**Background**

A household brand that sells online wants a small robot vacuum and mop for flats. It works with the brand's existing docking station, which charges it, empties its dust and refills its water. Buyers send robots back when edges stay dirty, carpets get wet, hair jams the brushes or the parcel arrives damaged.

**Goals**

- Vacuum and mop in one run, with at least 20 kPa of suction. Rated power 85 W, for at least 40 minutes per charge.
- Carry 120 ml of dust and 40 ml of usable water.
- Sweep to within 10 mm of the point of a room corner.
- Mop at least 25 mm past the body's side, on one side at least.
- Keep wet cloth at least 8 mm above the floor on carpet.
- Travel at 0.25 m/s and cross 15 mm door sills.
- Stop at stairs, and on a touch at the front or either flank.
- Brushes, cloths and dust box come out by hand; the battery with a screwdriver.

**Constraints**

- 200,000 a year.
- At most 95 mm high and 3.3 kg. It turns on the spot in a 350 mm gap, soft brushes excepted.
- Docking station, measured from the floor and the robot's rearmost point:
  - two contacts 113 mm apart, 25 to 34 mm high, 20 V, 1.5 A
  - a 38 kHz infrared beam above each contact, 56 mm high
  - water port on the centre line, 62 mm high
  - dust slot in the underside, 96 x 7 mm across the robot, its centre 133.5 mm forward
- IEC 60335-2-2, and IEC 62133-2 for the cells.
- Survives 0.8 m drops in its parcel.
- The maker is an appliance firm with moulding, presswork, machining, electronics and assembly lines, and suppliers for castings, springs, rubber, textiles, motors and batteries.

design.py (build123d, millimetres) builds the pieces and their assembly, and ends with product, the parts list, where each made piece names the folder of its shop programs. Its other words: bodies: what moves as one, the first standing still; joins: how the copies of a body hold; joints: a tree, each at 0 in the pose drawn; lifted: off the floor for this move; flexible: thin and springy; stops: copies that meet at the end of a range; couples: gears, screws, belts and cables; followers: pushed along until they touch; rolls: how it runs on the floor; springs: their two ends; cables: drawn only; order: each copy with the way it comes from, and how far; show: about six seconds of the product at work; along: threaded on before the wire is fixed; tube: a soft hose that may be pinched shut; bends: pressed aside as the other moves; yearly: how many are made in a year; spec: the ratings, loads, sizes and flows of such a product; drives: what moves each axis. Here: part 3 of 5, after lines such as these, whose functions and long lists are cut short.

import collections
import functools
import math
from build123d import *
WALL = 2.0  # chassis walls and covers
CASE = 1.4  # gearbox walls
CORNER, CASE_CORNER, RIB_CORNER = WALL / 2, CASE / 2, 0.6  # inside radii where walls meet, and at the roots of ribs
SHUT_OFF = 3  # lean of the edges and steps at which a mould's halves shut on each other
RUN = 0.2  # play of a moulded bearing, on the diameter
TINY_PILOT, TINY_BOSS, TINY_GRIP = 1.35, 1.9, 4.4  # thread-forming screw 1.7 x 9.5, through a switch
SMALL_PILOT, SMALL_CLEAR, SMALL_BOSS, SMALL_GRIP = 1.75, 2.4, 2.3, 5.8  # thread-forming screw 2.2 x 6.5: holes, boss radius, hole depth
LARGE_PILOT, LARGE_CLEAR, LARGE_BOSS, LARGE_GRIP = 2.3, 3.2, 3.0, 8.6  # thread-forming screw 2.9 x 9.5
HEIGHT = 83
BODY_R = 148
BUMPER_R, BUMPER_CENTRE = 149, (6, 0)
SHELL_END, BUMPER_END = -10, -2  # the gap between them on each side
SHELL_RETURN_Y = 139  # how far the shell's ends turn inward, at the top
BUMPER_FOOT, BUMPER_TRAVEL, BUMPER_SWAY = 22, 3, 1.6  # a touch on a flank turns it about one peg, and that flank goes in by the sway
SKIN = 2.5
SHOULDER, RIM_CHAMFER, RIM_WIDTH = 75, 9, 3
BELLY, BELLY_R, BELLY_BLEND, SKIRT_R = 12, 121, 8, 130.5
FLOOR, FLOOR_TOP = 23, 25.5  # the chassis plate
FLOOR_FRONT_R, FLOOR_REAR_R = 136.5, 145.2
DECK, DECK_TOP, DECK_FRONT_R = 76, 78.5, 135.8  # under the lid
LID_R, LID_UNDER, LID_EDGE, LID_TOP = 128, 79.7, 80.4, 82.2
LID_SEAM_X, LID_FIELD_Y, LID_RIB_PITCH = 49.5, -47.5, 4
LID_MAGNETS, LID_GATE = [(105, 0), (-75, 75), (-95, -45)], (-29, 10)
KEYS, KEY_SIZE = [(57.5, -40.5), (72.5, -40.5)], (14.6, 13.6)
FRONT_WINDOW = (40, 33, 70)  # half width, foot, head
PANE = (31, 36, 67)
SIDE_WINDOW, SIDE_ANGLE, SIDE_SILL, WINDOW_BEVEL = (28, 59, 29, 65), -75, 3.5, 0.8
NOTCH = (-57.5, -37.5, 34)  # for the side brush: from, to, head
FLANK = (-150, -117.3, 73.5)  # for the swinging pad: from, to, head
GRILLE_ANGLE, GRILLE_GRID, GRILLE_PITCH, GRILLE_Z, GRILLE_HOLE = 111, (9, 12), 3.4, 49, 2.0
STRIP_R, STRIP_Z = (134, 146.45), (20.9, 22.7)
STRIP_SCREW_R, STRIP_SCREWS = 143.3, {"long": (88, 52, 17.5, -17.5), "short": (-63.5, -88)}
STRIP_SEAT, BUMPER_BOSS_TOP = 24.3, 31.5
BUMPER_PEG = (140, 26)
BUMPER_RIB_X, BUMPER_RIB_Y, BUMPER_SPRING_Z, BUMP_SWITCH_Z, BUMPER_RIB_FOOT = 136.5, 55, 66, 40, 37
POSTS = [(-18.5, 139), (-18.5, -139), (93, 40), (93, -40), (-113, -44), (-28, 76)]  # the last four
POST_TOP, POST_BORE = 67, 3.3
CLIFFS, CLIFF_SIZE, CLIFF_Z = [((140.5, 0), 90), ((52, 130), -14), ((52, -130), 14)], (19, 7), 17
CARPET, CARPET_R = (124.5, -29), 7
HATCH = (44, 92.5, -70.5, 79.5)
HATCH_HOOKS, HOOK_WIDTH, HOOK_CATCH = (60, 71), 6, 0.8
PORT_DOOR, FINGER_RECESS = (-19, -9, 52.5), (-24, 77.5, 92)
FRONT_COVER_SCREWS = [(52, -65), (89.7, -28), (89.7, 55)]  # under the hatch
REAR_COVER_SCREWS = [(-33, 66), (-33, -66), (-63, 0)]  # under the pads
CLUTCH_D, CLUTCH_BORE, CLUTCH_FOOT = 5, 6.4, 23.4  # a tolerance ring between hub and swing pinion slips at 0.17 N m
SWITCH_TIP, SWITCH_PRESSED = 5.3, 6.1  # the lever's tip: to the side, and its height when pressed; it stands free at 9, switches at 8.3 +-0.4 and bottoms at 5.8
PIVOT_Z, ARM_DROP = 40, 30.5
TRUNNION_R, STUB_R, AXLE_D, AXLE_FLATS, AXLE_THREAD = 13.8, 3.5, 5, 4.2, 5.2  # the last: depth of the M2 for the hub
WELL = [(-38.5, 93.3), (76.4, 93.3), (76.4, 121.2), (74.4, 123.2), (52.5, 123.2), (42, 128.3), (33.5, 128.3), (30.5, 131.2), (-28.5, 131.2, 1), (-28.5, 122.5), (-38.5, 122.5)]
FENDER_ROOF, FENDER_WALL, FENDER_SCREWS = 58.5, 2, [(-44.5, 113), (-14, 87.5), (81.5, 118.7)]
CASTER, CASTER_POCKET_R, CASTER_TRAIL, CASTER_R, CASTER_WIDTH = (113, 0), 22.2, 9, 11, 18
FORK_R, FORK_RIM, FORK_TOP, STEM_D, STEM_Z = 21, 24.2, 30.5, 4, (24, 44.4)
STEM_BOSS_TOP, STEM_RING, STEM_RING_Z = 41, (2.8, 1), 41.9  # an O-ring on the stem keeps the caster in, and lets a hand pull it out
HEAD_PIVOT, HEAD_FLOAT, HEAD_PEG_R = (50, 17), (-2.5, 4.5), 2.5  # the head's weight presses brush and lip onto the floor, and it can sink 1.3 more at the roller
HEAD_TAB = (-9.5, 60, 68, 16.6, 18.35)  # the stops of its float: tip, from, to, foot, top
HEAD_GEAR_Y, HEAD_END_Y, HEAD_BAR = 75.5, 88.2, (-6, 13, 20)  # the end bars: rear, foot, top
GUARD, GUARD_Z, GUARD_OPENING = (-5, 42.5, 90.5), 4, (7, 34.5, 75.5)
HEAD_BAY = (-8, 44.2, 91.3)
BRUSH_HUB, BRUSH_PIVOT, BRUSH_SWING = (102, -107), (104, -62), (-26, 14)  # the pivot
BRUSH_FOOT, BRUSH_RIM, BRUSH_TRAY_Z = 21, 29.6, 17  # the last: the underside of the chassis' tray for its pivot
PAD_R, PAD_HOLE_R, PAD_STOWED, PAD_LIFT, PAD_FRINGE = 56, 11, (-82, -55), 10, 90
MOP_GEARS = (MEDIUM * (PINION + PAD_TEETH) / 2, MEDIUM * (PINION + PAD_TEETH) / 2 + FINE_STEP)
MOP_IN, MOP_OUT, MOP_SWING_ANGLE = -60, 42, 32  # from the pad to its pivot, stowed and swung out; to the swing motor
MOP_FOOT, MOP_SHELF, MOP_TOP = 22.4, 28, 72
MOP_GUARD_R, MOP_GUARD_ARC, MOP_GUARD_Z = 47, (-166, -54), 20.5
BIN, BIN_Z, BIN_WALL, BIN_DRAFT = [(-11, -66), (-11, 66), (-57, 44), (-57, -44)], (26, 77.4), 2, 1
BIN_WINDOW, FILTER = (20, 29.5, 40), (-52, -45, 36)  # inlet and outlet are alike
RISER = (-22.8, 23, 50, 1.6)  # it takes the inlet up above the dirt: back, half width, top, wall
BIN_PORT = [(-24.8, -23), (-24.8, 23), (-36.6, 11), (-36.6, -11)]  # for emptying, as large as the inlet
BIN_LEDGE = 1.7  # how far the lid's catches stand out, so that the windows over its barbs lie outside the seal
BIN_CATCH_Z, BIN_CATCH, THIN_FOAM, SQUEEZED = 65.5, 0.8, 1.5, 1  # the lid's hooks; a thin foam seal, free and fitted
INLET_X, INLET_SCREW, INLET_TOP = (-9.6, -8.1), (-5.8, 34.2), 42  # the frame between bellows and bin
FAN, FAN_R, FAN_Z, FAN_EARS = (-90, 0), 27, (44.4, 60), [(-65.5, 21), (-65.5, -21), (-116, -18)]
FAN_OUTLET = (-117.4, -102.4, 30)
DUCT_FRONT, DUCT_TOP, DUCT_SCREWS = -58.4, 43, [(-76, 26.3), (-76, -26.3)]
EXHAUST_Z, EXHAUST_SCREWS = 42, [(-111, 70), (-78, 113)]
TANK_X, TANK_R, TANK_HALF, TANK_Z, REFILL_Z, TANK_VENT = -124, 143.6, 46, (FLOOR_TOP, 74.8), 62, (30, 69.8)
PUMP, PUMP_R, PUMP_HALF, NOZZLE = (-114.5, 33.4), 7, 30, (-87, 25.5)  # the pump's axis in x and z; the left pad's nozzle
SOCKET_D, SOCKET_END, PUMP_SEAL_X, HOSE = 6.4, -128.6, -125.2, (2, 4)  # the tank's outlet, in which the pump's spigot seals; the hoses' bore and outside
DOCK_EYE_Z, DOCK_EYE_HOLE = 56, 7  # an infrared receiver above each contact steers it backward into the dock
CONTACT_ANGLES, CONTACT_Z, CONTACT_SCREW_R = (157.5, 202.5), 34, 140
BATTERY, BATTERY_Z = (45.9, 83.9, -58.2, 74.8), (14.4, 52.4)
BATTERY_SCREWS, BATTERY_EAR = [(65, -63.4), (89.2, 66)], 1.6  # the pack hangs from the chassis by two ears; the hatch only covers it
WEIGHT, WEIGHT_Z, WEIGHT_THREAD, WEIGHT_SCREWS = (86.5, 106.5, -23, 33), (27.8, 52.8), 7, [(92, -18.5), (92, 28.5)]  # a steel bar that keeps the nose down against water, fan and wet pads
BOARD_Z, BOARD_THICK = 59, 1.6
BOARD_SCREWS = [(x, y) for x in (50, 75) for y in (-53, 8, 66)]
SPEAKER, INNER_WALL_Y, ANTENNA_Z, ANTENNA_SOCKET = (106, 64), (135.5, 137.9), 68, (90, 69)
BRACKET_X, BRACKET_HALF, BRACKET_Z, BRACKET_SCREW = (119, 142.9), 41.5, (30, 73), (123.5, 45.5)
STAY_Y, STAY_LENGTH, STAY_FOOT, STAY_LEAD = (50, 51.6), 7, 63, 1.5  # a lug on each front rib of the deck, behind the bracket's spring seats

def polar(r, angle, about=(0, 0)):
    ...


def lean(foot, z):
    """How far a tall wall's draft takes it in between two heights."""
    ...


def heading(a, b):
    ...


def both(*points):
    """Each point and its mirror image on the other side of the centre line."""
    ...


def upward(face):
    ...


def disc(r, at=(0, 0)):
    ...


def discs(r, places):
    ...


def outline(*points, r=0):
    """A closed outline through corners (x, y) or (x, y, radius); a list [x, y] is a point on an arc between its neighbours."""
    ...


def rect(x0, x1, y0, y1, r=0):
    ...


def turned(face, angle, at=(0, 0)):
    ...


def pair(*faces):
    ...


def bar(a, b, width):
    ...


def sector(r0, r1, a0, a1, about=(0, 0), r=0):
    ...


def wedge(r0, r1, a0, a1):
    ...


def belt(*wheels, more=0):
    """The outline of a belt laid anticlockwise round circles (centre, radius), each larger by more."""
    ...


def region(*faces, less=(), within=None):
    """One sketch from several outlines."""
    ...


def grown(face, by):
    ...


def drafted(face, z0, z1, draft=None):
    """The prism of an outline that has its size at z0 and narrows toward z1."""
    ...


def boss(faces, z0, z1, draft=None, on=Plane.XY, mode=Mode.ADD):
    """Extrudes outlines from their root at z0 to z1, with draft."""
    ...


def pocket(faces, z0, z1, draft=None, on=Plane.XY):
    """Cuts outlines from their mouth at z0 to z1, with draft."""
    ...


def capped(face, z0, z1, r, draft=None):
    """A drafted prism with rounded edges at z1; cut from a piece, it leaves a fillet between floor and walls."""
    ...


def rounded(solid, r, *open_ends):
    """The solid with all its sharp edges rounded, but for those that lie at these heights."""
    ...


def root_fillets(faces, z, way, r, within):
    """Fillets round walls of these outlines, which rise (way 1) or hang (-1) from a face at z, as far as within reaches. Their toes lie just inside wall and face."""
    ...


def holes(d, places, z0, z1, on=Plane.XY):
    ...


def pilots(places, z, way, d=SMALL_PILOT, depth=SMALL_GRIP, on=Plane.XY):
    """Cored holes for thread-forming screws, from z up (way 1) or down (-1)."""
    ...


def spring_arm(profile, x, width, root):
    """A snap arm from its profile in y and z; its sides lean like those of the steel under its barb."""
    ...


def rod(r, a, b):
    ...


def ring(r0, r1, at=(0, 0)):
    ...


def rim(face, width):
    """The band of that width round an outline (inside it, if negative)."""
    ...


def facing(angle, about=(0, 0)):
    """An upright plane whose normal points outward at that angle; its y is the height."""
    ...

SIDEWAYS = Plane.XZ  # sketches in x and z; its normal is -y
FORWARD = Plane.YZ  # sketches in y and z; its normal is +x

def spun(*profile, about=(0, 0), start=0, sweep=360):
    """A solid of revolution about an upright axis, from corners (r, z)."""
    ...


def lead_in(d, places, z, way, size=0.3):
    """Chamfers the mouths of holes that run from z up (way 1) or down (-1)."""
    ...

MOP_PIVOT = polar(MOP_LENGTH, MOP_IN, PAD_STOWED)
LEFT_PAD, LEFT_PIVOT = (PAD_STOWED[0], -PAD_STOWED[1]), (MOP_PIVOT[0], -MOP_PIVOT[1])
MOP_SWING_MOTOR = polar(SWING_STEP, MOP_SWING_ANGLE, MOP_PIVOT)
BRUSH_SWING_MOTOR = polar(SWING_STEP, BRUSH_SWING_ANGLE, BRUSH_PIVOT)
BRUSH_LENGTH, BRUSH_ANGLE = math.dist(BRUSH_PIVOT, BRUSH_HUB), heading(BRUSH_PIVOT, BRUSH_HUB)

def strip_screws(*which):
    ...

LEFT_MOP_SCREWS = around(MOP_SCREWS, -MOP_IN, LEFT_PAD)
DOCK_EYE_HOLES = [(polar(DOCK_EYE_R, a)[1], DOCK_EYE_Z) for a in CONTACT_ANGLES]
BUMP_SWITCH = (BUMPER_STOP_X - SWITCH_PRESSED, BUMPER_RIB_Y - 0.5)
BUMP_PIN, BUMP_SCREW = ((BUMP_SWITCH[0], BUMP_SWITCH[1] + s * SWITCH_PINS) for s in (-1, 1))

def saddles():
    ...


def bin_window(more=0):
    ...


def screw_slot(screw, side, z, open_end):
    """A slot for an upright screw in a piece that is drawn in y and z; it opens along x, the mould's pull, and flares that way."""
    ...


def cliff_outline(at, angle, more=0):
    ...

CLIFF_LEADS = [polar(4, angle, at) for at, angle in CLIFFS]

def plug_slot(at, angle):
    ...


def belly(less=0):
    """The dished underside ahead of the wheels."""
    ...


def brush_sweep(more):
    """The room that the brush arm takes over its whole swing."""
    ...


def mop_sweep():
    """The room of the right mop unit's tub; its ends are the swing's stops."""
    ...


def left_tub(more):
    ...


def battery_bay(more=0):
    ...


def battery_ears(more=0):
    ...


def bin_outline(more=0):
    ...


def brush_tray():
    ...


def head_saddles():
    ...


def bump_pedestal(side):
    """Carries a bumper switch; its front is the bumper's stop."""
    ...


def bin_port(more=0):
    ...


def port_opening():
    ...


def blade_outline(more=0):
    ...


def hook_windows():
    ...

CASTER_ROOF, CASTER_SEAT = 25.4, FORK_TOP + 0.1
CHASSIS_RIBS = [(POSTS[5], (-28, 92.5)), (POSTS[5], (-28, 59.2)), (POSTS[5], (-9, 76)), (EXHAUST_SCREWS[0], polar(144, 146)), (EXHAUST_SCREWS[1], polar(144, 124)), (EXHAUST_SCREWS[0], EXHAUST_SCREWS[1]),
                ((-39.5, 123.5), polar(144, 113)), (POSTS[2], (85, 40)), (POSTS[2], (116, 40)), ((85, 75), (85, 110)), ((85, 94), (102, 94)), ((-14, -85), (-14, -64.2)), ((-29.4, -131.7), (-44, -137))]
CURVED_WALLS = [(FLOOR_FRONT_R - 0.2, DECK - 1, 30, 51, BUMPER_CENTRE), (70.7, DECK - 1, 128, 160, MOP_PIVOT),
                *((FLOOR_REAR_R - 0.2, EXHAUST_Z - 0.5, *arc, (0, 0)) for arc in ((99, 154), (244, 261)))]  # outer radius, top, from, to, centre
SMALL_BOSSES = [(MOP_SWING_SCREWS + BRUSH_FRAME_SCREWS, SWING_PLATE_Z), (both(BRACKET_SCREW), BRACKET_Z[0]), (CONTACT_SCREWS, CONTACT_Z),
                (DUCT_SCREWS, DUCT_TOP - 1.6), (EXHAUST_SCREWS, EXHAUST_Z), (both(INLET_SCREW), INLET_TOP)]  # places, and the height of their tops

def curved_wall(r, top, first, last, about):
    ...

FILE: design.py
def make_chassis():
    """A plate with the wells, bays, saddles and bosses of all modules."""
    well, roof = outline(*WELL), BATTERY_Z[1]
    with BuildPart() as chassis:
        plate = region(region(disc(FLOOR_REAR_R), within=rect(-200, SHELL_END - SKIN - 0.3, -200, 200)), region(disc(FLOOR_FRONT_R, BUMPER_CENTRE), within=rect(-20, 200, -200, 200)),
                       sector(100, 143, -13, 13, BUMPER_CENTRE), *pair(rect(-15, 16, 120, INNER_WALL_Y[1] + 0.2), rect(40, 63, 120, 125.2)),
                       *(cliff_outline(*c, 1.3) for c in CLIFFS), *(grown(bump_pedestal(s), 0.3) for s in (1, -1)), *(turned(rect(140, BODY_R - 0.9, -5.5, 5.5), a) for a in CONTACT_ANGLES),
                       less=[*pair(region(well, within=rect(-50, 72, 0, 200))), rect(*HEAD_BAY[:2], -HEAD_BAY[2], HEAD_BAY[2]), brush_sweep(0.3), mop_sweep(),
                             port_opening(), *hook_windows(), *discs((CLUTCH_D + RUN) / 2, [BRUSH_SWING_MOTOR, MOP_SWING_MOTOR]),
                             *pair(belt(((BUMPER_PEG[0] - BUMPER_TRAVEL - 0.5, BUMPER_PEG[1]), 2.1), (BUMPER_PEG, 2.1)))])
        plate = max(plate, key=lambda f: f.area) if isinstance(plate, list) else plate
        boss(plate, FLOOR, FLOOR_TOP)
        # wheel wells, with the lower halves of the arms' saddles
        boss(pair(region(rim(well, WALL), belt((FENDER_SCREWS[2], LARGE_BOSS - 0.4), ((78.2, 121.4), 1.5)), less=[rect(68, 80, 0, 117), rect(65, 76, WELL[3][1] + CASE, 130)])), FLOOR_TOP, PIVOT_Z)
        boss(pair(rect(-24, 56, HEAD_BAY[2], WELL[0][1])), FLOOR, BELLY)
        add([s for saddle in saddles() for s in (saddle, saddle.mirror(Plane.XZ))], mode=Mode.SUBTRACT)
        boss(discs(LARGE_BOSS, both(*FENDER_SCREWS)), FLOOR_TOP, PIVOT_Z)
        boss(pair(bar(FENDER_SCREWS[0], (-39.5, 113), 4.4), bar(FENDER_SCREWS[1], (-14, 92.3), 4.4), bar(POSTS[0], (POSTS[0][0], 132.2), 4.4)), FLOOR_TOP, PIVOT_Z - 0.5)  # ties to the wells
        pilots(both(*FENDER_SCREWS), PIVOT_Z, -1, LARGE_PILOT, LARGE_GRIP)
        # battery bay, with the board's bosses on its roof
        add(capped(battery_bay(1.7), FLOOR_TOP, roof + WALL, 2.2, 0.5))
        boss(battery_bay(1.7), FLOOR, BELLY + WALL + 0.2, 0.5)
        add(capped(battery_bay(0.1), BELLY + WALL + 0.2, roof, CASE_CORNER, 0.5), mode=Mode.SUBTRACT)
        pocket(battery_ears(0.4), BELLY + WALL, FLOOR)
        pocket(blade_outline(0.6), roof, roof + WALL)
        boss(discs(SMALL_BOSS + 0.2, BOARD_SCREWS), roof + WALL, BOARD_Z)
        pilots(BOARD_SCREWS, BOARD_Z, -1, depth=5.5)
        # caster pocket and carpet sensor's sleeve
        add(drafted(region(disc(CASTER_POCKET_R + WALL, CASTER), disc(CARPET_R + 1.6, CARPET)), FLOOR, BELLY) & belly())
        boss(disc(CASTER_POCKET_R + WALL, CASTER), FLOOR_TOP, CASTER_ROOF + WALL)
        boss(disc(5.9, CASTER), CASTER_ROOF + WALL, CASTER_SEAT + WALL)
        boss(disc(4, CASTER), CASTER_SEAT + WALL, STEM_BOSS_TOP)
        add(capped(disc(CASTER_POCKET_R, CASTER), BELLY, CASTER_ROOF, CORNER), mode=Mode.SUBTRACT)
        pocket(disc(4.5, CASTER), CASTER_ROOF, CASTER_SEAT)
        holes(STEM_D + RUN, [CASTER], CASTER_SEAT, STEM_BOSS_TOP)
        lead_in(STEM_D + RUN, [CASTER], CASTER_SEAT, 1, 0.5)
        lead_in(STEM_D + RUN, [CASTER], STEM_BOSS_TOP, -1)
        pocket(disc(CARPET_R + 0.16, CARPET), BELLY, FLOOR)
        pocket(plug_slot(CARPET, 0), FLOOR, FLOOR_TOP)
        # cliff sensors' pockets
        boss([rim(cliff_outline(*c, 0.1), 1.15) for c in CLIFFS], FLOOR, CLIFF_Z)
        pocket([plug_slot(at, angle) for at, (_, angle) in zip(CLIFF_LEADS, CLIFFS)], FLOOR, FLOOR_TOP)
        # the roller head's saddles, which the front cover closes
        boss(head_saddles(), FLOOR, BELLY + WALL + 0.2)
        for y in (-HEAD_END_Y, 80):
            pocket(belt((HEAD_PIVOT, HEAD_PEG_R + RUN / 2), ((HEAD_PIVOT[0], BELLY), HEAD_PEG_R + RUN)), y, y + 8.2, 0, SIDEWAYS)
        # bin well
        bin_walls = region(rim(bin_outline(-0.4), 2.3), less=[rect(-70, 0, -31, 31), rect(-20, 0, -INLET_SCREW[1] - 0.8, INLET_SCREW[1] + 0.8)])
        boss(bin_walls, FLOOR_TOP, 58, 0.5)
        boss([*pair(rect(-50, -34, 28, 30), rect(-24, -16, 50, 52)), rim(port_opening(), 1.3)], FLOOR_TOP, BIN_Z[0])
        boss(pair(region(disc(SMALL_BOSS, INLET_SCREW), rect(-9, INLET_SCREW[0], INLET_SCREW[1] - 1, INLET_SCREW[1] + 2))), FLOOR_TOP, FLOOR)  # under the inlet frame's bosses
        boss(pair(rect(-9.6, INLET_SCREW[0] - 0.8, INLET_SCREW[1] + 0.9, INLET_SCREW[1] + 2.3)), FLOOR_TOP, INLET_TOP - 1)
        boss(rect(DUCT_FRONT - 1.7, DUCT_FRONT - 0.1, 0.3 - BIN_WINDOW[0], BIN_WINDOW[0] - 0.3), FLOOR_TOP, BIN_WINDOW[1])  # sill of the fan duct
        # pivots of the brush arm and the mop units, and the left unit's tray
        boss(region(brush_tray(), sector(17.2, 18.8, 48.5, 157.5, BRUSH_PIVOT)), BRUSH_TRAY_Z, 18.8)
        boss(sector(17.2, 18.7, 48.5, 157.5, BRUSH_PIVOT), 18.8, FLOOR, 0)
        boss(disc(5.6, BRUSH_PIVOT), 18.8, BRUSH_FOOT - 0.1)
        boss(left_tub(1.8), MOP_GUARD_Z, FLOOR)
        pocket(left_tub(0.2), FLOOR_TOP, MOP_FOOT)
        holes(12, [LEFT_PAD], MOP_GUARD_Z, FLOOR)
        holes(SMALL_CLEAR, LEFT_MOP_SCREWS, MOP_GUARD_Z, FLOOR)
        holes(5, [polar(MOP_GEARS[0], -MOP_IN, LEFT_PAD)], MOP_GUARD_Z, FLOOR)
        boss(discs(5.6, [MOP_PIVOT, LEFT_PIVOT]), FLOOR_TOP, MOP_SHELF - 0.1)
        boss(discs(5.6, [MOP_PIVOT, LEFT_PIVOT]), FLOOR, 21)
        pocket(discs(STUB_R + RUN / 2, [MOP_PIVOT, LEFT_PIVOT]), MOP_SHELF, 21)
        pocket(disc(STUB_R + RUN / 2, BRUSH_PIVOT), BRUSH_FOOT, 16.9)
        # inner walls, behind the bumper and round the swinging mop unit, and ribs
        inner_walls, ribs = pair(rect(-15.2, 15.5, *INNER_WALL_Y)), [bar(a, b, 1.6) for a, b in CHASSIS_RIBS]
        boss(inner_walls, FLOOR_TOP, DECK - 1, 0.5)
        boss(ribs, FLOOR_TOP, FLOOR_TOP + 12, 0.5)
        add([curved_wall(*sizes) for sizes in CURVED_WALLS])
        # hollow posts for the upper shell's screws
        boss(discs(POST_BORE + 1.6, POSTS), FLOOR_TOP, POST_TOP, 0.5)
        boss(discs(POST_BORE + 1.6, POSTS[:2]), FLOOR, FLOOR - 3)
        pocket(discs(POST_BORE, POSTS), FLOOR - 3, POST_TOP - WALL, 0.5)
        holes(LARGE_CLEAR, POSTS, POST_TOP - WALL, POST_TOP)
        boss([ring(LARGE_BOSS + 0.1, POST_BORE + 1.2, at) for at in POSTS[2:]], POST_TOP, POST_TOP + 2.5)  # cups that pilot the shell's bosses
        lead_in(2 * LARGE_BOSS + 0.2, POSTS[2:], POST_TOP + 2.5, -1, 0.7)
        # bosses for the modules and the covers
        for places, top in SMALL_BOSSES:
            boss(discs(SMALL_BOSS, places), FLOOR_TOP, top)
            pilots(places, top, -1, depth=6.8)
        boss(discs(SMALL_BOSS, FRONT_COVER_SCREWS + REAR_COVER_SCREWS + BATTERY_SCREWS), FLOOR_TOP, FLOOR + 7)
        pilots(FRONT_COVER_SCREWS + REAR_COVER_SCREWS + BATTERY_SCREWS, FLOOR, 1)
        boss([turned(rect(BODY_R - 2.8, BODY_R - 1.1, -5.2, 5.2), a) for a in CONTACT_ANGLES], FLOOR_TOP, CONTACT_Z - 0.6)  # behind the contacts
        # bumper switches, speaker, tank, pump and the left pad's water nozzle
        boss([bump_pedestal(s) for s in (1, -1)], FLOOR_TOP, BUMP_SWITCH_Z)
        pocket(pair(region(grown(bump_pedestal(1), -1.5), less=[disc(TINY_BOSS, BUMP_SCREW)])), FLOOR, BUMP_SWITCH_Z - WALL)
        boss(discs(0.98, both(BUMP_PIN)), BUMP_SWITCH_Z, BUMP_SWITCH_Z + 3)
        pilots(both(BUMP_SCREW), BUMP_SWITCH_Z, -1, TINY_PILOT, TINY_GRIP)
        boss(ring(14.15, 15.6, SPEAKER), FLOOR_TOP, FLOOR_TOP + 3)
        pocket(disc(12, SPEAKER), FLOOR_TOP, FLOOR_TOP - 0.6)
        holes(3, [SPEAKER, *(polar(r, a, SPEAKER) for r, step in ((4.8, 60), (9.4, 30)) for a in range(0, 360, step))], FLOOR, FLOOR_TOP)
        boss(pair(rect(TANK_X + WALL + 0.2, TANK_X + WALL + 1.8, 35, 38), rect(TANK_X - 9, TANK_X - 1, TANK_HALF + 0.2, TANK_HALF + 1.8)), FLOOR_TOP, FLOOR_TOP + 7)
        boss(pair(rect(PUMP[0] - 6, PUMP[0] + 6, 15, 16.6)), FLOOR_TOP, PUMP[1] - 2)
        add(rod(PUMP_R, (PUMP[0], -20, PUMP[1]), (PUMP[0], 20, PUMP[1])), mode=Mode.SUBTRACT)
        boss([sector(TANK_R + 0.15, FLOOR_REAR_R - 0.1, a - 3, a + 3) for a in (169, 191)], FLOOR_TOP, FLOOR_TOP + 5)  # behind the tank
        boss(disc(2.7, NOZZLE), FLOOR_TOP, FLOOR_TOP + 3)
        holes(2.45, [NOZZLE], FLOOR, FLOOR_TOP + 3)
        lead_in(2.45, [NOZZLE], FLOOR_TOP + 3, -1)
        # the counterweight's seats
        boss(discs(3.4, WEIGHT_SCREWS), FLOOR_TOP, WEIGHT_Z[0])
        holes(3.3, WEIGHT_SCREWS, FLOOR, WEIGHT_Z[0])
        boss([rect(WEIGHT[1] - 3, WEIGHT[1] - 1.4, y - 3, y + 3) for y in (-17, 27)], FLOOR_TOP, WEIGHT_Z[0])
        # fillets at the roots of the walls, posts and ribs, wherever the plate has room for them
        openings = [*pair(grown(well, 1)), battery_bay(0.9), rect(HEAD_BAY[0], HEAD_BAY[1] + 0.8, -HEAD_BAY[2] - 1, HEAD_BAY[2] + 1)]
        above = region(plate, less=[*openings, *pair(rect(54, 82, 85, 150), rect(42, 82, 115, 150)), *discs(POST_BORE + 0.8, POSTS), disc(14.5, SPEAKER)])
        curved_walls = [sector(r - SKIN, r, first, last, about, 0.3) for r, _, first, last, about in CURVED_WALLS]
        root_fillets([*pair(grown(well, WALL)), battery_bay(1.7), *bin_walls, *inner_walls, *curved_walls, *discs(POST_BORE + 1.6, POSTS)], FLOOR_TOP, 1, CORNER, above)
        root_fillets(ribs, FLOOR_TOP, 1, RIB_CORNER, above)
        below = region(plate, less=[*openings, *battery_ears(0.6), *discs(4, FRONT_COVER_SCREWS), disc(CASTER_POCKET_R + 1.2, CASTER), disc(CARPET_R + 0.8, CARPET),
                                    rect(BUMPER_CENTRE[0] + SKIRT_R - 4.5, 200, -30, 30)])
        root_fillets([battery_bay(1.7), disc(CASTER_POCKET_R + WALL, CASTER)], FLOOR, -1, CORNER, below)
    return chassis.part


# ---------------------------------------------------------------- covers of the underside
def hatch_outline(more=0):
    x0, x1, y0, y1 = HATCH
    return outline((x0, y0 - more), (x1 + more, y0 - more, 5 + more), (x1 + more, y1 + more, 5 + more), (x0, y1 + more))


def brush_recess():
    return belt(*((polar(BRUSH_LENGTH, BRUSH_ANGLE + a, BRUSH_PIVOT), 12.5) for a in (BRUSH_SWING[0], 0, BRUSH_SWING[1])))


def brush_notch():
    """Where the cover's rim gives way to the brush arm; its edges lean."""
    return drafted(brush_sweep(1.3), 18.6, FLOOR, -SHUT_OFF)


def make_front_cover():
    inside = BELLY + WALL
    with BuildPart() as cover:
        add(belly() - belly(WALL))
        boss(region(hatch_outline(1.8), less=[battery_bay(2.1), rect(0, HATCH_HOOKS[1] + 4, HATCH[3] - 4, 100), rect(HATCH_HOOKS[0] - 4, HATCH_HOOKS[1] + 4, -100, HATCH[2] + 2.2)]), inside, inside + 1.5)  # ledge for the hatch
        boss(discs(3.7, FRONT_COVER_SCREWS), inside + 1.5, FLOOR)
        tie = rect(BATTERY[1] + 2.2, BATTERY[1] + 4.4, FRONT_COVER_SCREWS[1][1], FRONT_COVER_SCREWS[2][1])  # joins the halves behind the caster
        boss(tie, inside + 1.5, FLOOR - 0.5)
        root_fillets([tie], inside + 1.5, 1, RIB_CORNER, tie.moved(Pos(1, 0)))
        boss(pair(rect(HEAD_PIVOT[0] - 2, HEAD_PIVOT[0] + 2, 81.6, 85)), inside, HEAD_PIVOT[1] - HEAD_PEG_R - 0.1)  # under the head's pegs
        pocket([hatch_outline(0.3), *(w.moved(Pos(0, math.copysign(1, w.center().Y))) for w in hook_windows())], BELLY, inside)  # notched for the hooks
        pocket(battery_ears(0.4), inside, inside + 1.5)
        pocket(discs(2.4, FRONT_COVER_SCREWS), inside, FLOOR - 1.6)
        holes(SMALL_CLEAR, FRONT_COVER_SCREWS, inside, FLOOR)
        wheels = pair(outline((0, HEAD_BAY[2] - 0.2), (56.4, HEAD_BAY[2] - 0.2), (56.4, 109), (67, 113), (67, 150), (0, 150)), rect(0, 47, 79, 100), rect(0, 56.4, HEAD_END_Y - 2.7, 100))
        pocket([rect(-200, HATCH[0] + 0.2, -200, 200), *wheels], BELLY, FLOOR, 0)
        pocket([disc(CASTER_POCKET_R + WALL + 0.3, CASTER), disc(CARPET_R + 1.9, CARPET), cliff_outline(*CLIFFS[0], 1.7), brush_recess()], BELLY, FLOOR, 0)
        add(brush_notch(), mode=Mode.SUBTRACT)
        pocket(disc(6, BRUSH_PIVOT), 18.6, 16.8)
        keep = max(cover.solids(), key=lambda s: s.volume)
        add(keep, mode=Mode.REPLACE)
    return cover.part


def make_hatch():
    inside = BELLY + WALL
    with BuildPart() as hatch:
        boss(region(hatch_outline(), less=[disc(CASTER_POCKET_R + WALL + 0.3, CASTER)]), BELLY, inside)
        for y, s in ((HATCH[2], -1), (HATCH[3], 1)):
            # the barbs catch on the chassis; a blade in the front cover's notches frees them
            barb, tip = 0.15 + HOOK_CATCH, FLOOR_TOP + 2.4
            hook = outline(*((y + s * out, z) for out, z in ((-1.5, inside), (0, inside), (0.11, FLOOR_TOP + 0.1), (barb, FLOOR_TOP + 0.1), (barb, FLOOR_TOP + 0.5), (-0.2, tip), (-1.1, tip))))
            for x in HATCH_HOOKS:
                add(spring_arm(hook, x, HOOK_WIDTH, inside))
    return hatch.part


def rear_cover_outline():
    front = GUARD[0] - 2.2
    plain = region(rect(-53, front, -HEAD_BAY[2] + 0.3, HEAD_BAY[2] - 0.3), less=[*discs(PAD_R + 2, [PAD_STOWED, LEFT_PAD]), *pair(rect(-15, 0, 77.5, 100))])
    return plain.fillet_2d(3, plain.vertices().group_by(Axis.X)[0])


def tab_notches():
    """For the roller head's tabs; their edges lean"""
    return [drafted(face, BELLY + WALL, FLOOR, -SHUT_OFF) for face in pair(rect(HEAD_TAB[0] - 1, 0, HEAD_TAB[1] - 1, HEAD_TAB[2] + 1))]


def make_rear_cover():
    inside, shape = BELLY + WALL, rear_cover_outline()
    with BuildPart() as cover:
        boss(shape, FLOOR, BELLY)
        fillet([edge for edge in cover.edges().group_by(Axis.Z)[0] if edge.center().X < FINGER_RECESS[0] - 2 and abs(edge.center().Y) < 85], 1.5)  # round the pads
        pocket(pair(rect(FINGER_RECESS[0], 0, *FINGER_RECESS[1:], 1)), BELLY, BELLY + 0.8)  # behind the guard's tabs
        boss([belt((at, 3.2), (root, 3.2)) for at, root in zip(REAR_COVER_SCREWS, [(-24, 66), (-24, -66), (-51, 0)])], FLOOR - 1.6, FLOOR)
        chute = [rect(BIN_PORT[2][0] - 4.1, BIN_PORT[2][0] - 3.1, -42, 42), *pair(rect(-30, 0, PORT_DOOR[2] + 1.3, PORT_DOOR[2] + 2.3))]  # from the bin's emptying flap to the door
        add([rounded(drafted(bay, FLOOR, inside), RIB_CORNER, FLOOR) for bay in region(grown(shape, -1.6), less=chute)], mode=Mode.SUBTRACT)
        boss(rect(PORT_DOOR[0] - 1.4, PORT_DOOR[1] + 0.6, -PORT_DOOR[2] - 1.4, PORT_DOOR[2] + 1.4), inside, inside + 0.8)
        pocket(rect(*PORT_DOOR[:2], -PORT_DOOR[2], PORT_DOOR[2], 1.5), BELLY, BELLY + 1)
        pocket(rect(PORT_DOOR[0] + 1, PORT_DOOR[1] - 2, -48, 48, 1), BELLY, inside + 0.8)  # the dock empties the bin through it
        add(tab_notches(), mode=Mode.SUBTRACT)
        holes(SMALL_CLEAR, REAR_COVER_SCREWS, FLOOR - 1.6, FLOOR)
    return cover.part


def make_port_door():
    """Glued along its front edge only; the dock sucks it open."""
    with BuildPart() as door:
        boss(rect(PORT_DOOR[0] + 0.4, PORT_DOOR[1] - 0.4, -PORT_DOOR[2] + 0.4, PORT_DOOR[2] - 0.4, 1.2), BELLY, BELLY + 1)
    return door.part


# ---------------------------------------------------------------- upper shell, lid and keys
def shell_body(less, **sweep):
    """The rear wall, the rim and the deck as a full solid; less is 0 outside and the wall inside."""
    r, crest, hollow = BODY_R - less, BODY_R - RIM_CHAMFER, CORNER if less else 0
    return spun((0, FLOOR), (r, FLOOR), (r - lean(FLOOR, SHOULDER), SHOULDER - 0.45 * less, 1.5), (crest - 0.4 * less, HEIGHT - less, hollow),
                (crest - RIM_WIDTH + 0.4 * less, HEIGHT - less, hollow), (crest - RIM_WIDTH - 4.5 + 0.4 * less, DECK_TOP - less, SKIN / 2), (0, DECK_TOP - less), **sweep)


def key_outline(at, more=0):
    return rect(at[0] - KEY_SIZE[0] / 2 - more, at[0] + KEY_SIZE[0] / 2 + more, at[1] - KEY_SIZE[1] / 2 - more, at[1] + KEY_SIZE[1] / 2 + more, 0.8 + more)


def key_window(more):
    return rect(KEYS[0][0] - KEY_SIZE[0] / 2 - more, KEYS[1][0] + KEY_SIZE[0] / 2 + more, KEYS[0][1] - KEY_SIZE[1] / 2 - more, KEYS[0][1] + KEY_SIZE[1] / 2 + more, 0.8)


SIDE_TAB = (136, 138.2)  # the wall sensor's tab, from the bumper's centre


def between_shell_ends():
    """The rear wall's ends turn inward as far as this; their edges lean"""
    return drafted(rect(-200, 200, -SHELL_RETURN_Y, SHELL_RETURN_Y), HEIGHT, FLOOR - 1, -SHUT_OFF)


def flank_opening():
    return drafted(wedge(BODY_R - 8, BODY_R + 15, *FLANK[:2]), FLOOR, FLANK[2], 0.5)


def contact_notches():
    return [drafted(turned(rect(BODY_R - 4, BODY_R + 4, -6.5, 6.5), a), FLOOR, CONTACT_Z + 0.8, SHUT_OFF) for a in CONTACT_ANGLES]


def grille_holes():
    """They run straight across the robot, so that one slide draws them"""
    columns, rows = GRILLE_GRID
    across = [polar(BODY_R, GRILLE_ANGLE + math.degrees((i - (columns - 1) / 2) * GRILLE_PITCH / BODY_R)) for i in range(columns)]
    heights = [GRILLE_Z + (j - (rows - 1) / 2) * GRILLE_PITCH for j in range(rows)]
    return [rod(GRILLE_HOLE / 2, (x, y - 5.5, z), (x, y + 2, z)) for x, y in across for z in heights]


def bracket_stay():
    """It takes a bumper spring's push off the sensor bracket, so that the lidar stays level."""
    with BuildPart() as stay:
        boss(rect(BRACKET_X[0] - STAY_LENGTH, BRACKET_X[0], *STAY_Y), DECK - 3, STAY_FOOT)
        chamfer(stay.edges().group_by(Axis.Z)[0].sort_by(Axis.X)[-1], STAY_LEAD)
    return stay.part


def make_upper_shell():
    with BuildPart() as shell:
        add(shell_body(0) & drafted(rect(-200, SHELL_END, -200, 200), FLOOR, HEIGHT + 1, 0.5))
        ends = drafted(rect(SHELL_END - SKIN, 0, -160, 160), HEIGHT, FLOOR - 1, 0.5) - between_shell_ends()
        room = shell_body(SKIN).cut(*ends.solids()).solid()
        add(room.fillet(0.8, [room.edges().sort_by_distance((SHELL_END - SKIN - 1, y, SHOULDER - 20))[0] for y in (BODY_R, -BODY_R)]), mode=Mode.SUBTRACT)
        tab = turned(rect(*SIDE_TAB, -15, 15), SIDE_ANGLE, BUMPER_CENTRE)
        boss(region(disc(DECK_FRONT_R, BUMPER_CENTRE), turned(rect(120, SIDE_TAB[1], -15, 15), SIDE_ANGLE, BUMPER_CENTRE), within=rect(SHELL_END - 1, 200, -200, 200)), DECK, DECK_TOP)
        boss(tab, DECK, SIDE_WINDOW[2] - 1, 0.5)
        add([flank_opening(), *contact_notches()], mode=Mode.SUBTRACT)
        add(grille_holes(), mode=Mode.SUBTRACT)
        holes(9, [(0, REFILL_Z)], BODY_R - 4, BODY_R + 1, facing(180))  # refill port
        holes(DOCK_EYE_HOLE, DOCK_EYE_HOLES, -BODY_R, 20 - BODY_R, FORWARD)  # for the dock receivers
        # the deck under the lid
        boss(discs(LARGE_BOSS, POSTS[2:]), DECK, POST_TOP)
        add([drafted(disc(LARGE_BOSS + 0.1, at), HEIGHT, POST_TOP) & shell_body(0.5) for at in POSTS[:2]])
        pilots(POSTS, POST_TOP, 1, LARGE_PILOT, LARGE_GRIP)
        boss([ring(STUB_R + RUN / 2, 5.4, at) for at in (MOP_PIVOT, LEFT_PIVOT)], DECK, DECK - 3)
        lead_in(2 * STUB_R + RUN, [MOP_PIVOT, LEFT_PIVOT], DECK - 3, 1, 0.9)
        boss(pair(rect(TANK_X - 7, TANK_X - 0.5, 19.2, 20.8)), DECK, TANK_Z[1] + 0.2)  # hold the tank down
        ribs = [bin_outline(2), *pair(outline((87.9, STAY_Y[0]), (128, STAY_Y[0]), (128, STAY_Y[1]), (89.5, STAY_Y[1], 1.5), (89.5, 100), (87.9, 100), r=0.3))]
        boss(ribs, DECK, DECK - 3)
        add([bracket_stay(), bracket_stay().mirror(Plane.XZ)])
        roots = [*ribs, tab, *discs(LARGE_BOSS, POSTS[2:]), *discs(5.4, [MOP_PIVOT, LEFT_PIVOT])]
        behind_tab = turned(rect(120, SIDE_TAB[0] + 1, -14.8, 14.8), SIDE_ANGLE, BUMPER_CENTRE)
        root_fillets(roots, DECK, -1, 0.8, region(disc(BODY_R - 20), disc(DECK_FRONT_R, BUMPER_CENTRE), behind_tab, less=discs(4.6, [MOP_PIVOT, LEFT_PIVOT])))
        pocket([region(bin_outline(0.4), *bin_tabs(0.4)), key_window(0.2)], DECK - 3, DECK_TOP, 0)
        pocket(key_window(0.9), DECK, DECK + 0.7, 45)  # leads the keys in
        boss(rect(FAN_OUTLET[0] - 0.1, FAN_OUTLET[1] + 0.1, 27.3, 28.9), DECK, FAN_Z[1] + 0.3, 0.5)  # shuts the exhaust duct above the fan's outlet
        boss(discs(4.6, LID_MAGNETS), DECK, DECK - 2)
        holes(8.4, LID_MAGNETS, DECK_TOP, DECK_TOP - 1)
        holes(6.05, LID_MAGNETS, DECK_TOP, DECK_TOP - 3)
    return shell.part

def make_lid():
    with BuildPart() as lid:
        add(spun((0, LID_UNDER), (LID_R - 4, LID_UNDER), (LID_R - 4, DECK_TOP + 0.1), (LID_R - 2.6, DECK_TOP + 0.1), (LID_R - 2.6, LID_EDGE), (LID_R, LID_EDGE), (LID_R, LID_TOP, 0.8), (0, LID_TOP)))
        boss(discs(4.1, LID_MAGNETS), LID_UNDER, DECK_TOP - 1)  # pegs that hold the magnets
        holes(6.05, LID_MAGNETS, DECK_TOP - 1, DECK_TOP + 1)
        boss(disc(2.2, LID_GATE), LID_UNDER, DECK_TOP - 1)  # the sprue's pip, which lies in the bin's grip
        face = disc(LID_R - 1.5)
        pocket(region(rect(-200, LID_SEAM_X, LID_FIELD_Y, 200), within=face), LID_TOP, LID_TOP - 0.2)  # the grained field
        pocket(region(rect(LID_SEAM_X - 0.5, LID_SEAM_X + 0.5, LID_FIELD_Y, 200), within=face), LID_TOP, LID_TOP - 0.5)
        ribs = [rect(x - 0.6, x + 0.6, -math.sqrt((LID_R - 2.5) ** 2 - x * x), LID_FIELD_Y - 1) for x in range(-112, 113, LID_RIB_PITCH)]
        pocket(ribs, LID_TOP, LID_TOP - 0.2)
        pocket(key_window(0.3), LID_UNDER, LID_TOP)
    return lid.part


TACT_HEIGHT, KEY_TRAVEL, KEY_PLAY = 9.5, 0.25, 0.5  # the play under the deck keeps a key from standing pressed
KEY_FOOT = DECK - KEY_PLAY - 1.3


@functools.cache
def make_key():
    with BuildPart() as key:
        boss(key_outline((0, 0)), DECK - KEY_PLAY, LID_TOP)
        boss(rect(-KEY_SIZE[0] / 2, KEY_SIZE[0] / 2, -KEY_SIZE[1] / 2 - 1.5, KEY_SIZE[1] / 2 + 1.5, 0.8), KEY_FOOT, DECK - KEY_PLAY)  # flange
        pocket(rect(-KEY_SIZE[0] / 2 + 1.3, KEY_SIZE[0] / 2 - 1.3, -KEY_SIZE[1] / 2 + 1.3, KEY_SIZE[1] / 2 - 1.3, 0.5), KEY_FOOT, LID_TOP - 1.5)
        button = BOARD_Z + BOARD_THICK + TACT_HEIGHT
        boss(disc(2.9), LID_TOP - 1.5, button - 3, 0.5)  # a socket that is pushed onto the switch's button
        crush_ribs = [turned(rect(1.65, 2, -0.3, 0.3), angle) for angle in (0, 120, 240)]  # 0.2 of interference on the 3.5 button
        pocket(region(disc(1.8), less=crush_ribs), button - 3, button, 0)
        pocket(disc(1.4), button, LID_TOP - 1.5, 0.5)
        lead_in(3.6, [(0, 0)], button - 3, 1)
    return key.part


# ---------------------------------------------------------------- bumper
def bumper_section():
    crest, top = BUMPER_R - RIM_CHAMFER, BUMPER_R - lean(BUMPER_FOOT, SHOULDER)
    lip, under = crest - RIM_WIDTH - 4.5, DECK_TOP + 0.4
    return ((BUMPER_R - SKIN, BUMPER_FOOT), (BUMPER_R, BUMPER_FOOT, 0.8), (top, SHOULDER, 1.5), (crest, HEIGHT, 1), (crest - RIM_WIDTH, HEIGHT, 1), (lip, under + 0.8), (lip, under),
            (lip + 2.2, under), (crest - RIM_WIDTH + 0.6, HEIGHT - SKIN, SKIN / 2), (crest - 0.8, HEIGHT - SKIN, SKIN / 2), (top - SKIN, SHOULDER - 0.9, SKIN / 2))


def bumper_body(less):
    """A full solid that ends inside the bumper's wall."""
    crest = BUMPER_R - RIM_CHAMFER
    return spun((0, BUMPER_FOOT), (BUMPER_R - less, BUMPER_FOOT), (BUMPER_R - lean(BUMPER_FOOT, SHOULDER) - less, SHOULDER - 0.45 * less), (crest - 0.4 * less, HEIGHT - less),
                (crest - RIM_WIDTH + 0.3 * less, HEIGHT - less), (crest - RIM_WIDTH - 3.6, DECK_TOP + 0.8), (0, DECK_TOP + 0.8), about=BUMPER_CENTRE, start=180)


def bumper_lugs():
    return [belt((at, SMALL_BOSS), (polar(3.2, heading(BUMPER_CENTRE, at), at), 1.4)) for at in strip_screws()]


def front_window(more=0):
    return rect(-FRONT_WINDOW[0] - more, FRONT_WINDOW[0] + more, FRONT_WINDOW[1] - more, FRONT_WINDOW[2] + more, 3 + more)


def side_window():
    return rect(*SIDE_WINDOW, 2.5)


def bumper_notch(reach=BUMPER_R + 1):
    first, last, head = NOTCH
    half = BUMPER_R * math.sin(math.radians((last - first) / 2))
    notch = outline((-half - 4, BUMPER_FOOT - 1), (half + 4, BUMPER_FOOT - 1), (half + 4, BUMPER_FOOT), (half + 0.5, BUMPER_FOOT, 2), (half - 2, head, 2.5), (2 - half, head, 2.5),
                    (-half - 0.5, BUMPER_FOOT, 2), (-half - 4, BUMPER_FOOT))
    return drafted(notch, reach, 140, 0).moved(facing((first + last) / 2, BUMPER_CENTRE).location)


def bumper_reliefs(rear=BUMPER_END - 1):
    """Below the screw lugs' tops, the inner edge of each end leans"""
    inner = BUMPER_R - SKIN - lean(BUMPER_FOOT, BUMPER_BOSS_TOP)
    return [drafted(face, BUMPER_BOSS_TOP, BUMPER_FOOT - 1, -SHUT_OFF) for face in pair(rect(rear, BUMPER_END + 2, inner - 2, inner))]


def bumper_rib():
    """A tee for a spring, a switch and the stop, with fillets that run into the wall"""
    wall = BUMPER_R - SKIN - lean(BUMPER_FOOT, HEIGHT) + 0.04
    tee = region(rect(BUMPER_RIB_X - 0.15, BUMPER_RIB_X + 1.85, BUMP_SWITCH[1] - SWITCH_TIP - 2, BUMPER_RIB_Y + 3.5), rect(BUMPER_RIB_X + 0.5, 143, BUMPER_RIB_Y - 1, BUMPER_RIB_Y + 1),
                 sector(wall, BUMPER_R, 20.5, 23.5, BUMPER_CENTRE))
    return tee.fillet_2d(0.6, [corner for corner in tee.vertices() if abs(corner.Y - BUMPER_RIB_Y) < 1.1])


def make_bumper():
    with BuildPart() as bumper:
        add(spun(*bumper_section(), about=BUMPER_CENTRE, start=-90, sweep=180))
        section = outline(*bumper_section())
        boss([section, upward(section.mirror(Plane.YZ))], BUMPER_CENTRE[0], BUMPER_END - 1, 0, FORWARD)  # straight ends
        boss(rect(BUMPER_END, 200, -200, 200), BUMPER_FOOT, HEIGHT + 1, 0.5, mode=Mode.INTERSECT)
        boss(bumper_lugs(), BUMPER_BOSS_TOP, STRIP_SEAT)
        pilots(strip_screws(), STRIP_SEAT, 1)
        add([drafted(rib, HEIGHT, BUMPER_RIB_FOOT, 0.5) & bumper_body(1) for rib in pair(bumper_rib())])
        pocket(front_window(), BUMPER_R + 7, 143, 0.5, FORWARD)
        pocket(side_window(), BUMPER_R, 132, 0.5, SIDEWAYS)
        chamfer([edge for window in bumper.faces().sort_by(SortBy.AREA)[-1].inner_wires() for edge in window.edges()], WINDOW_BEVEL)
        x0, x1, foot, _ = SIDE_WINDOW
        sill = spun((BUMPER_R - 2, foot + 0.3), (BUMPER_R + 1, foot - 1.5 * SIDE_SILL), (BUMPER_R + 1, foot + 3), about=BUMPER_CENTRE, start=-90, sweep=30)
        add(sill & drafted(rect(x0 + 0.2, x1 - 0.2, foot - SIDE_SILL - 0.5, foot + 4, 2), BUMPER_R, 132, 0.5).moved(SIDEWAYS.location), mode=Mode.SUBTRACT)
        add([bumper_notch(), *bumper_reliefs()], mode=Mode.SUBTRACT)
    return bumper.part


def bumper_strip(which, first, last):
    places = strip_screws(which)
    with BuildPart() as strip:
        (front, way), (side, angle), _ = CLIFFS
        u, v = (size / 2 - 1 for size in CLIFF_SIZE)
        corners = [(-u - BUMPER_SWAY, -v), (u + BUMPER_TRAVEL, -v), (u + BUMPER_TRAVEL, v + 0.7), (u + BUMPER_SWAY, v + BUMPER_SWAY), (-u - BUMPER_SWAY, v + BUMPER_SWAY)]
        gaps = [*(cliff_outline(polar(back, 0, front), way, 1.7) for back in (0, BUMPER_TRAVEL)), *pair(turned(belt(*((at, 2.6) for at in corners)), angle, side))]
        band = region(sector(*STRIP_R, first, last, BUMPER_CENTRE), less=[*gaps, disc(CASTER_POCKET_R + 6, CASTER), *pair(rect(-30, 72, 0, 129.5))], within=rect(BUMPER_END + 0.5, 200, -200, 200))
        boss([max(band, key=lambda f: f.area) if isinstance(band, list) else band, *discs(3.1, places)], *STRIP_Z)
        boss(discs(3.1, places), STRIP_Z[1], STRIP_SEAT)
        start, end = sorted(STRIP_SCREWS[which][:2])
        boss(sector(STRIP_R[1] - 0.5, BUMPER_R - 0.9, start + 2, end - 2, BUMPER_CENTRE), STRIP_Z[0], BUMPER_FOOT - 0.05)  # widens the neck beside the cliff sensor, under the bumper's edge
        holes(4.3, places, STRIP_Z[0], STRIP_Z[1] + 0.1)
        holes(SMALL_CLEAR, places, STRIP_Z[0], STRIP_SEAT)
        if which == "long":
            boss(discs(2, both(BUMPER_PEG)), STRIP_Z[1], FLOOR_TOP + 0.6)  # they run in the chassis' slots
    return strip.part


def make_long_strip():
    return bumper_strip("long", -21, 95)


def make_short_strip():
    return bumper_strip("short", -95, NOTCH[0] - 2.5)


# ---------------------------------------------------------------- front optics; drawn in y and z, with x as their height
LIDAR_Z, CAMERA_Z, OPTIC_X = 59, 44, 131
OPTIC_SCREWS = [(s * 34, z) for z in (LIDAR_Z, CAMERA_Z) for s in (1, -1)]


def pane_outline(more=0):
    return rect(-PANE[0] - more, PANE[0] + more, PANE[1] - more, PANE[2] + more, 3 + more)


def bracket_slot(side):
    return screw_slot(BRACKET_SCREW, side, BRACKET_Z[0], BRACKET_X[0] - 2)


def make_sensor_bracket():
    (back, front), (foot, top) = BRACKET_X, BRACKET_Z
    with BuildPart() as bracket:
        boss(rect(-BRACKET_HALF, BRACKET_HALF, foot + 1, top, 4), back, front)
        add(capped(rect(-BRACKET_HALF + 1.6, BRACKET_HALF - 1.6, foot + 2.6, top - 1.6, 2.4), back, front - WALL, 0.8), mode=Mode.SUBTRACT)
        pocket(pane_outline(-2.5), front - WALL, front)
        pocket(pane_outline(0.2), front, front - 0.6)
        boss(discs(SMALL_BOSS, OPTIC_SCREWS), front - WALL, OPTIC_X)
        root_fillets(discs(SMALL_BOSS - 0.02, OPTIC_SCREWS), front - WALL, -1, 0.8, discs(SMALL_BOSS + 1, OPTIC_SCREWS))
        pilots(OPTIC_SCREWS, OPTIC_X, 1)
        for s in (1, -1):  # feet and spring seats
            boss([rect(s * (BRACKET_HALF - 5), s * (BRACKET_SCREW[1] + 3), foot, foot + WALL), rect(s * (BRACKET_HALF - 5), s * (BRACKET_HALF - 0.4), foot + 1, foot + 2.5)], back, BRACKET_SCREW[0] + 2.6, 0.5)
            add(bracket_slot(s), mode=Mode.SUBTRACT)
            boss(rect(s * (BRACKET_HALF - 1), s * (BUMPER_RIB_Y + 4.5), BUMPER_SPRING_Z - 6, BUMPER_SPRING_Z + 4.5, 1), back, back + 2)
            boss(disc(2.2, (s * BUMPER_RIB_Y, BUMPER_SPRING_Z)), back + 2, back + 11)
    return bracket.part


def make_front_pane():
    with BuildPart() as pane:
        boss(pane_outline(), BRACKET_X[1] - 0.6, BRACKET_X[1] + 0.9)
    return pane.part


# ---------------------------------------------------------------- bin and air path
def bin_face(x, z):
    """Where the bin's drafted front or rear wall stands at a height."""
    return x + math.copysign((BIN_Z[1] - z) * math.tan(math.radians(BIN_DRAFT)), -30 - x)


BIN_ENDS = [(BIN[0][0], 1), (BIN[2][0], -1)]  # front and rear wall, and the way each looks


def bin_tabs(more=0):
    return [rect(x - s, x + s * (BIN_LEDGE + 1.4 + more), -7 - more, 7 + more, 0.5) for x, s in BIN_ENDS]


def bin_hook_taper(x, s, reach):
    """A hook of the lid and the window over its barb, to reach beyond the catch; their sides lean alike."""
    return drafted(rect(x, x + s * (BIN_LEDGE + reach), -5.5, 5.5), BIN_Z[1] + BIN_WALL, BIN_CATCH_Z - 3, SHUT_OFF)


def make_bin():
    foot, top = BIN_Z
    floor, lip = foot + BIN_WALL, top - SQUEEZED
    with BuildPart() as box:
        boss(bin_outline(), top, foot, BIN_DRAFT)
        chamfer(box.edges().group_by(Axis.Z)[0], 1)  # leads it in past the gaskets
        boss([rect(x - s, x + s * BIN_LEDGE, -6, 6) for x, s in BIN_ENDS], lip, BIN_CATCH_Z, 0.5)  # catches for the lid
        room = capped(bin_outline(-BIN_WALL), top, floor, CORNER, BIN_DRAFT)
        add(room, mode=Mode.SUBTRACT)
        pocket(bin_outline(2), top, lip)
        rear, front, half = FILTER
        boss(pair(rect(BIN[2][0] + 1, rear + 0.2, half - 3.8, half - 1.6)), floor, top - 3)  # the filter's seat and guides
        boss(pair(rect(front + 0.1, front + 2, half - 4, half + 2), rect(rear + 1, front + 2, half + 0.1, half + 2)), floor, floor + 24, 0.5)
        back, side, mouth_z, wall = RISER
        riser = rect(back - wall - 0.2, BIN[0][0] - 1.4, -side - wall - 0.2, side + wall + 0.2, 1)
        boss(riser, floor, mouth_z, 0.5)
        root_fillets([riser], floor, 1, wall / 2, rect(back - wall + 0.6, BIN[0][0] - 3, -30, 30))
        add(capped(rect(back, 0, -side, side, 1.2), mouth_z, floor, wall / 2, 0.5) & room, mode=Mode.SUBTRACT)
        pocket(bin_port(), foot, floor)
        for x, s in BIN_ENDS:
            pocket(bin_window(), x, x - s * 3.5, 0, FORWARD)
    return box.part


def bin_grips():
    """For finger and thumb, which pinch the web between them."""
    return pair(rect(-40, -18, 2.2, 18.2, 4))


def make_bin_lid():
    """Two hooks hold it on its seal, so that the bin can be lifted by its grips."""
    top, (rear, _, half) = BIN_Z[1], FILTER
    with BuildPart() as lid:
        boss(region(bin_outline(), *bin_tabs()), top, top + BIN_WALL)
        over_filter = [rect(rear + 1, rear + 2.4, -half, half), *pair(rect(rear - 2.4, rear + 2.4, half - 3.6, half - 1.8))]  # shuts the clean side off above the filter
        boss(bin_outline(-BIN_WALL - 0.2), top, top - 3)
        add([rounded(drafted(bay, top - 3, top), 0.5, top - 3) for bay in region(bin_outline(-BIN_WALL - 1.4), less=over_filter)], mode=Mode.SUBTRACT)
        boss([grown(grip, CASE) for grip in bin_grips()], top, top - 12)
        root_fillets([grown(grip, CASE - 0.02) for grip in bin_grips()], top, -1, RIB_CORNER, bin_outline(-BIN_WALL))
        add([capped(grip, top + BIN_WALL, top - 10.6, CASE_CORNER) for grip in bin_grips()], mode=Mode.SUBTRACT)
        for x, s in BIN_ENDS:
            catch, barb = BIN_CATCH_Z - 0.05, -0.1 - BIN_CATCH
            hook = outline(*((x + s * (BIN_LEDGE + out), z) for out, z in ((0.15, top), (1.4, top), (1.25, catch - 2.5), (0.4, catch - 2.5), (barb, catch - 0.4), (barb, catch), (0.05, catch))))
            add(drafted(hook, -6, 6, 0).moved(SIDEWAYS.location) & bin_hook_taper(x, s, 3))
            add(drafted(rect(x - s, x + s * (BIN_LEDGE + 0.15), -6, 6), top, top + BIN_WALL) & bin_hook_taper(x, s, 3), mode=Mode.SUBTRACT)
    return lid.part


def make_lid_seal():
    with BuildPart() as seal:
        boss(rim(bin_outline(-0.1), -BIN_WALL), 0, THIN_FOAM)
    return seal.part


def make_inlet_flap():
    """Lies on the riser's mouth, glued along its rear edge only; the air stream bends it open."""
    back, side, top, wall = RISER
    with BuildPart() as flap:
        boss(rect(back - wall, bin_face(BIN[0][0] - BIN_WALL, top) - 0.2, -side - wall, side + wall, 1), top, top + 0.6)
    return flap.part


def make_emptying_flap():
    """Glued along its narrow rear edge only; the fan sucks it shut, and the dock sucks it down into a ramp toward the door."""
    with BuildPart() as flap:
        boss(bin_port(2), BIN_Z[0] - 1, BIN_Z[0])
    return flap.part


def duct_outline(more=0):
    return belt(((DUCT_FRONT - 3, -22), 3), ((DUCT_FRONT - 3, 22), 3), (FAN, 16), more=more)


def make_fan_duct():
    """Leads from the filter to the fan's eye; its shelf holds the pump down."""
    under = DUCT_TOP - 1.6
    with BuildPart() as duct:
        boss(duct_outline(), DUCT_TOP, FLOOR_TOP + SQUEEZED, 0.5)
        shelf = belt((FAN_EARS[2], 3.6), (DUCT_SCREWS[1], 3), ((DUCT_FRONT - 4, -21), 3.6), ((DUCT_FRONT - 4, 21), 3.6), (DUCT_SCREWS[0], 3), ((FAN_EARS[2][0], -FAN_EARS[2][1]), 3.6))
        boss(shelf, under, DUCT_TOP)
        root_fillets([duct_outline()], under, -1, 0.8, region(shelf, within=rect(-200, DUCT_FRONT - 3, -100, 100)))
        add(capped(duct_outline(-1.7), FLOOR_TOP, under, 0.8, 0.5), mode=Mode.SUBTRACT)
        pocket(rect(DUCT_FRONT - 3, DUCT_FRONT + 1, -BIN_WINDOW[0], BIN_WINDOW[0]), FLOOR_TOP, BIN_WINDOW[2])
        boss(pair(rect(PUMP[0] - 3, PUMP[0] + 3, 11, 12.6)), under, PUMP[1] + PUMP_R)
        boss(discs(SMALL_BOSS, FAN_EARS), DUCT_TOP, FAN_Z[0] + 5)
        pilots(FAN_EARS, FAN_Z[0] + 5, -1)
        holes(22, [FAN], under, DUCT_TOP)
        holes(SMALL_CLEAR, DUCT_SCREWS, under, DUCT_TOP)
    return duct.part


def make_duct_gasket():
    """Under the fan duct's wall, from one end of the sill round to the other."""
    sill = rect(DUCT_FRONT - 3.5, 0, 0.3 - BIN_WINDOW[0], BIN_WINDOW[0] - 0.3)
    with BuildPart() as gasket:
        boss(region(rim(duct_outline(0.6), -3.2), less=[sill, rect(DUCT_FRONT - 0.1, 0, -40, 40)]), 0, THIN_FOAM)
    return gasket.part


@functools.cache
def make_bin_gasket():
    with BuildPart() as gasket:
        boss(rim(bin_window(), 3.2), 0, 3)
    return gasket.part


def make_fan_gasket():
    with BuildPart() as gasket:
        boss(ring(11, 17), 0, 2)
    return gasket.part


def exhaust_outline():
    edge = BODY_R - 5.3
    return outline((-120.6, 26), (-98.8, 26), (-105, 54, 20), (-97, 70, 20), (-70, 107.3, 10), (-45.5, 119), polar(edge, 103.6), list(polar(edge, 130)), polar(edge, 152), (-120.6, 55))


def exhaust_body(less):
    """Less is 0 outside and the wall inside. The end at the fan leans, because the mould's halves shut on each other in its opening."""
    top, foot = DECK - 0.3, EXHAUST_Z + less
    body = drafted(grown(exhaust_outline(), -less) if less else exhaust_outline(), top, foot, 0.5) & drafted(rect(-200, 0, 26.5 + less, 200), top, foot, SHUT_OFF)
    return rounded(body.solid(), CORNER + WALL - less, top)


def exhaust_openings():
    """For the fan's outlet, and toward the grille."""
    return [drafted(rect(-117.8, -102, 24, 32), DECK, FAN_Z[0] + 0.3, 0.5), drafted(wedge(BODY_R - 9, BODY_R, GRILLE_ANGLE - 5.7, GRILLE_ANGLE + 5.7), EXHAUST_Z + WALL, DECK, -SHUT_OFF)]


def make_exhaust_duct():
    """A channel from the fan to the grille, which the deck closes."""
    with BuildPart() as duct:
        add(exhaust_body(0) - exhaust_body(WALL))
        add(exhaust_openings(), mode=Mode.SUBTRACT)
        holes(SMALL_CLEAR, EXHAUST_SCREWS, EXHAUST_Z, EXHAUST_Z + WALL)
    return duct.part


def make_exhaust_foam():
    with BuildPart() as foam:
        boss(rect(-12.2, 12.2, EXHAUST_Z + WALL, DECK - 4, 1), 0, 6, 0)
    return foam.part


# ---------------------------------------------------------------- water; the tank is drawn in y and z, with x as its height
VALVE_X = -TANK_R - 0.6


def tank_outline(more=0):
    return rect(-TANK_HALF - more, TANK_HALF + more, TANK_Z[0] - more, TANK_Z[1] + more, 4 + more)


def tank_body(less):
    body = drafted(tank_outline(-less), TANK_X, -TANK_R - 2) & rod(TANK_R - less, (0, 0, 0), (0, 100, 0))
    return rounded(body.solid(), CORNER + WALL - less, TANK_X)


def make_tank():
    with BuildPart() as tank:
        add(tank_body(0) - tank_body(WALL))
        boss(disc(5.2, (0, REFILL_Z)), -TANK_R + 4, VALVE_X)
        holes(6.5, [(0, REFILL_Z)], -TANK_R + 4, VALVE_X)  # the refill valve's seat
    return tank.part


def make_tank_plate():
    with BuildPart() as plate:
        boss(tank_outline(), TANK_X, TANK_X + WALL)
        boss(rim(tank_outline(-WALL - 0.1), -1.1), TANK_X, TANK_X - 1.5)  # locates it for ultrasonic welding; the energy director has melted away
        outlet = [(0, PUMP[1])]
        boss(discs(4.6, outlet), TANK_X, SOCKET_END - 1.2)
        pocket(discs(SOCKET_D / 2 + 0.05, outlet), TANK_X + WALL, SOCKET_END, 0.5)  # socket for the pump's inlet and its O-ring
        lead_in(SOCKET_D + 0.1, outlet, TANK_X + WALL, -1, 0.5)
        holes(3, outlet, TANK_X, SOCKET_END - 1.2)
        holes(2, [TANK_VENT], TANK_X, TANK_X + WALL)  # vent, under a membrane
    return plate.part


CONTACT_THICK, CONTACT_BEND, CONTACT_WIDTH, CONTACT_DROP = 0.3, 0.9, 10, 9.5
CONTACT_REACH = BODY_R - 0.8 - CONTACT_SCREW_R
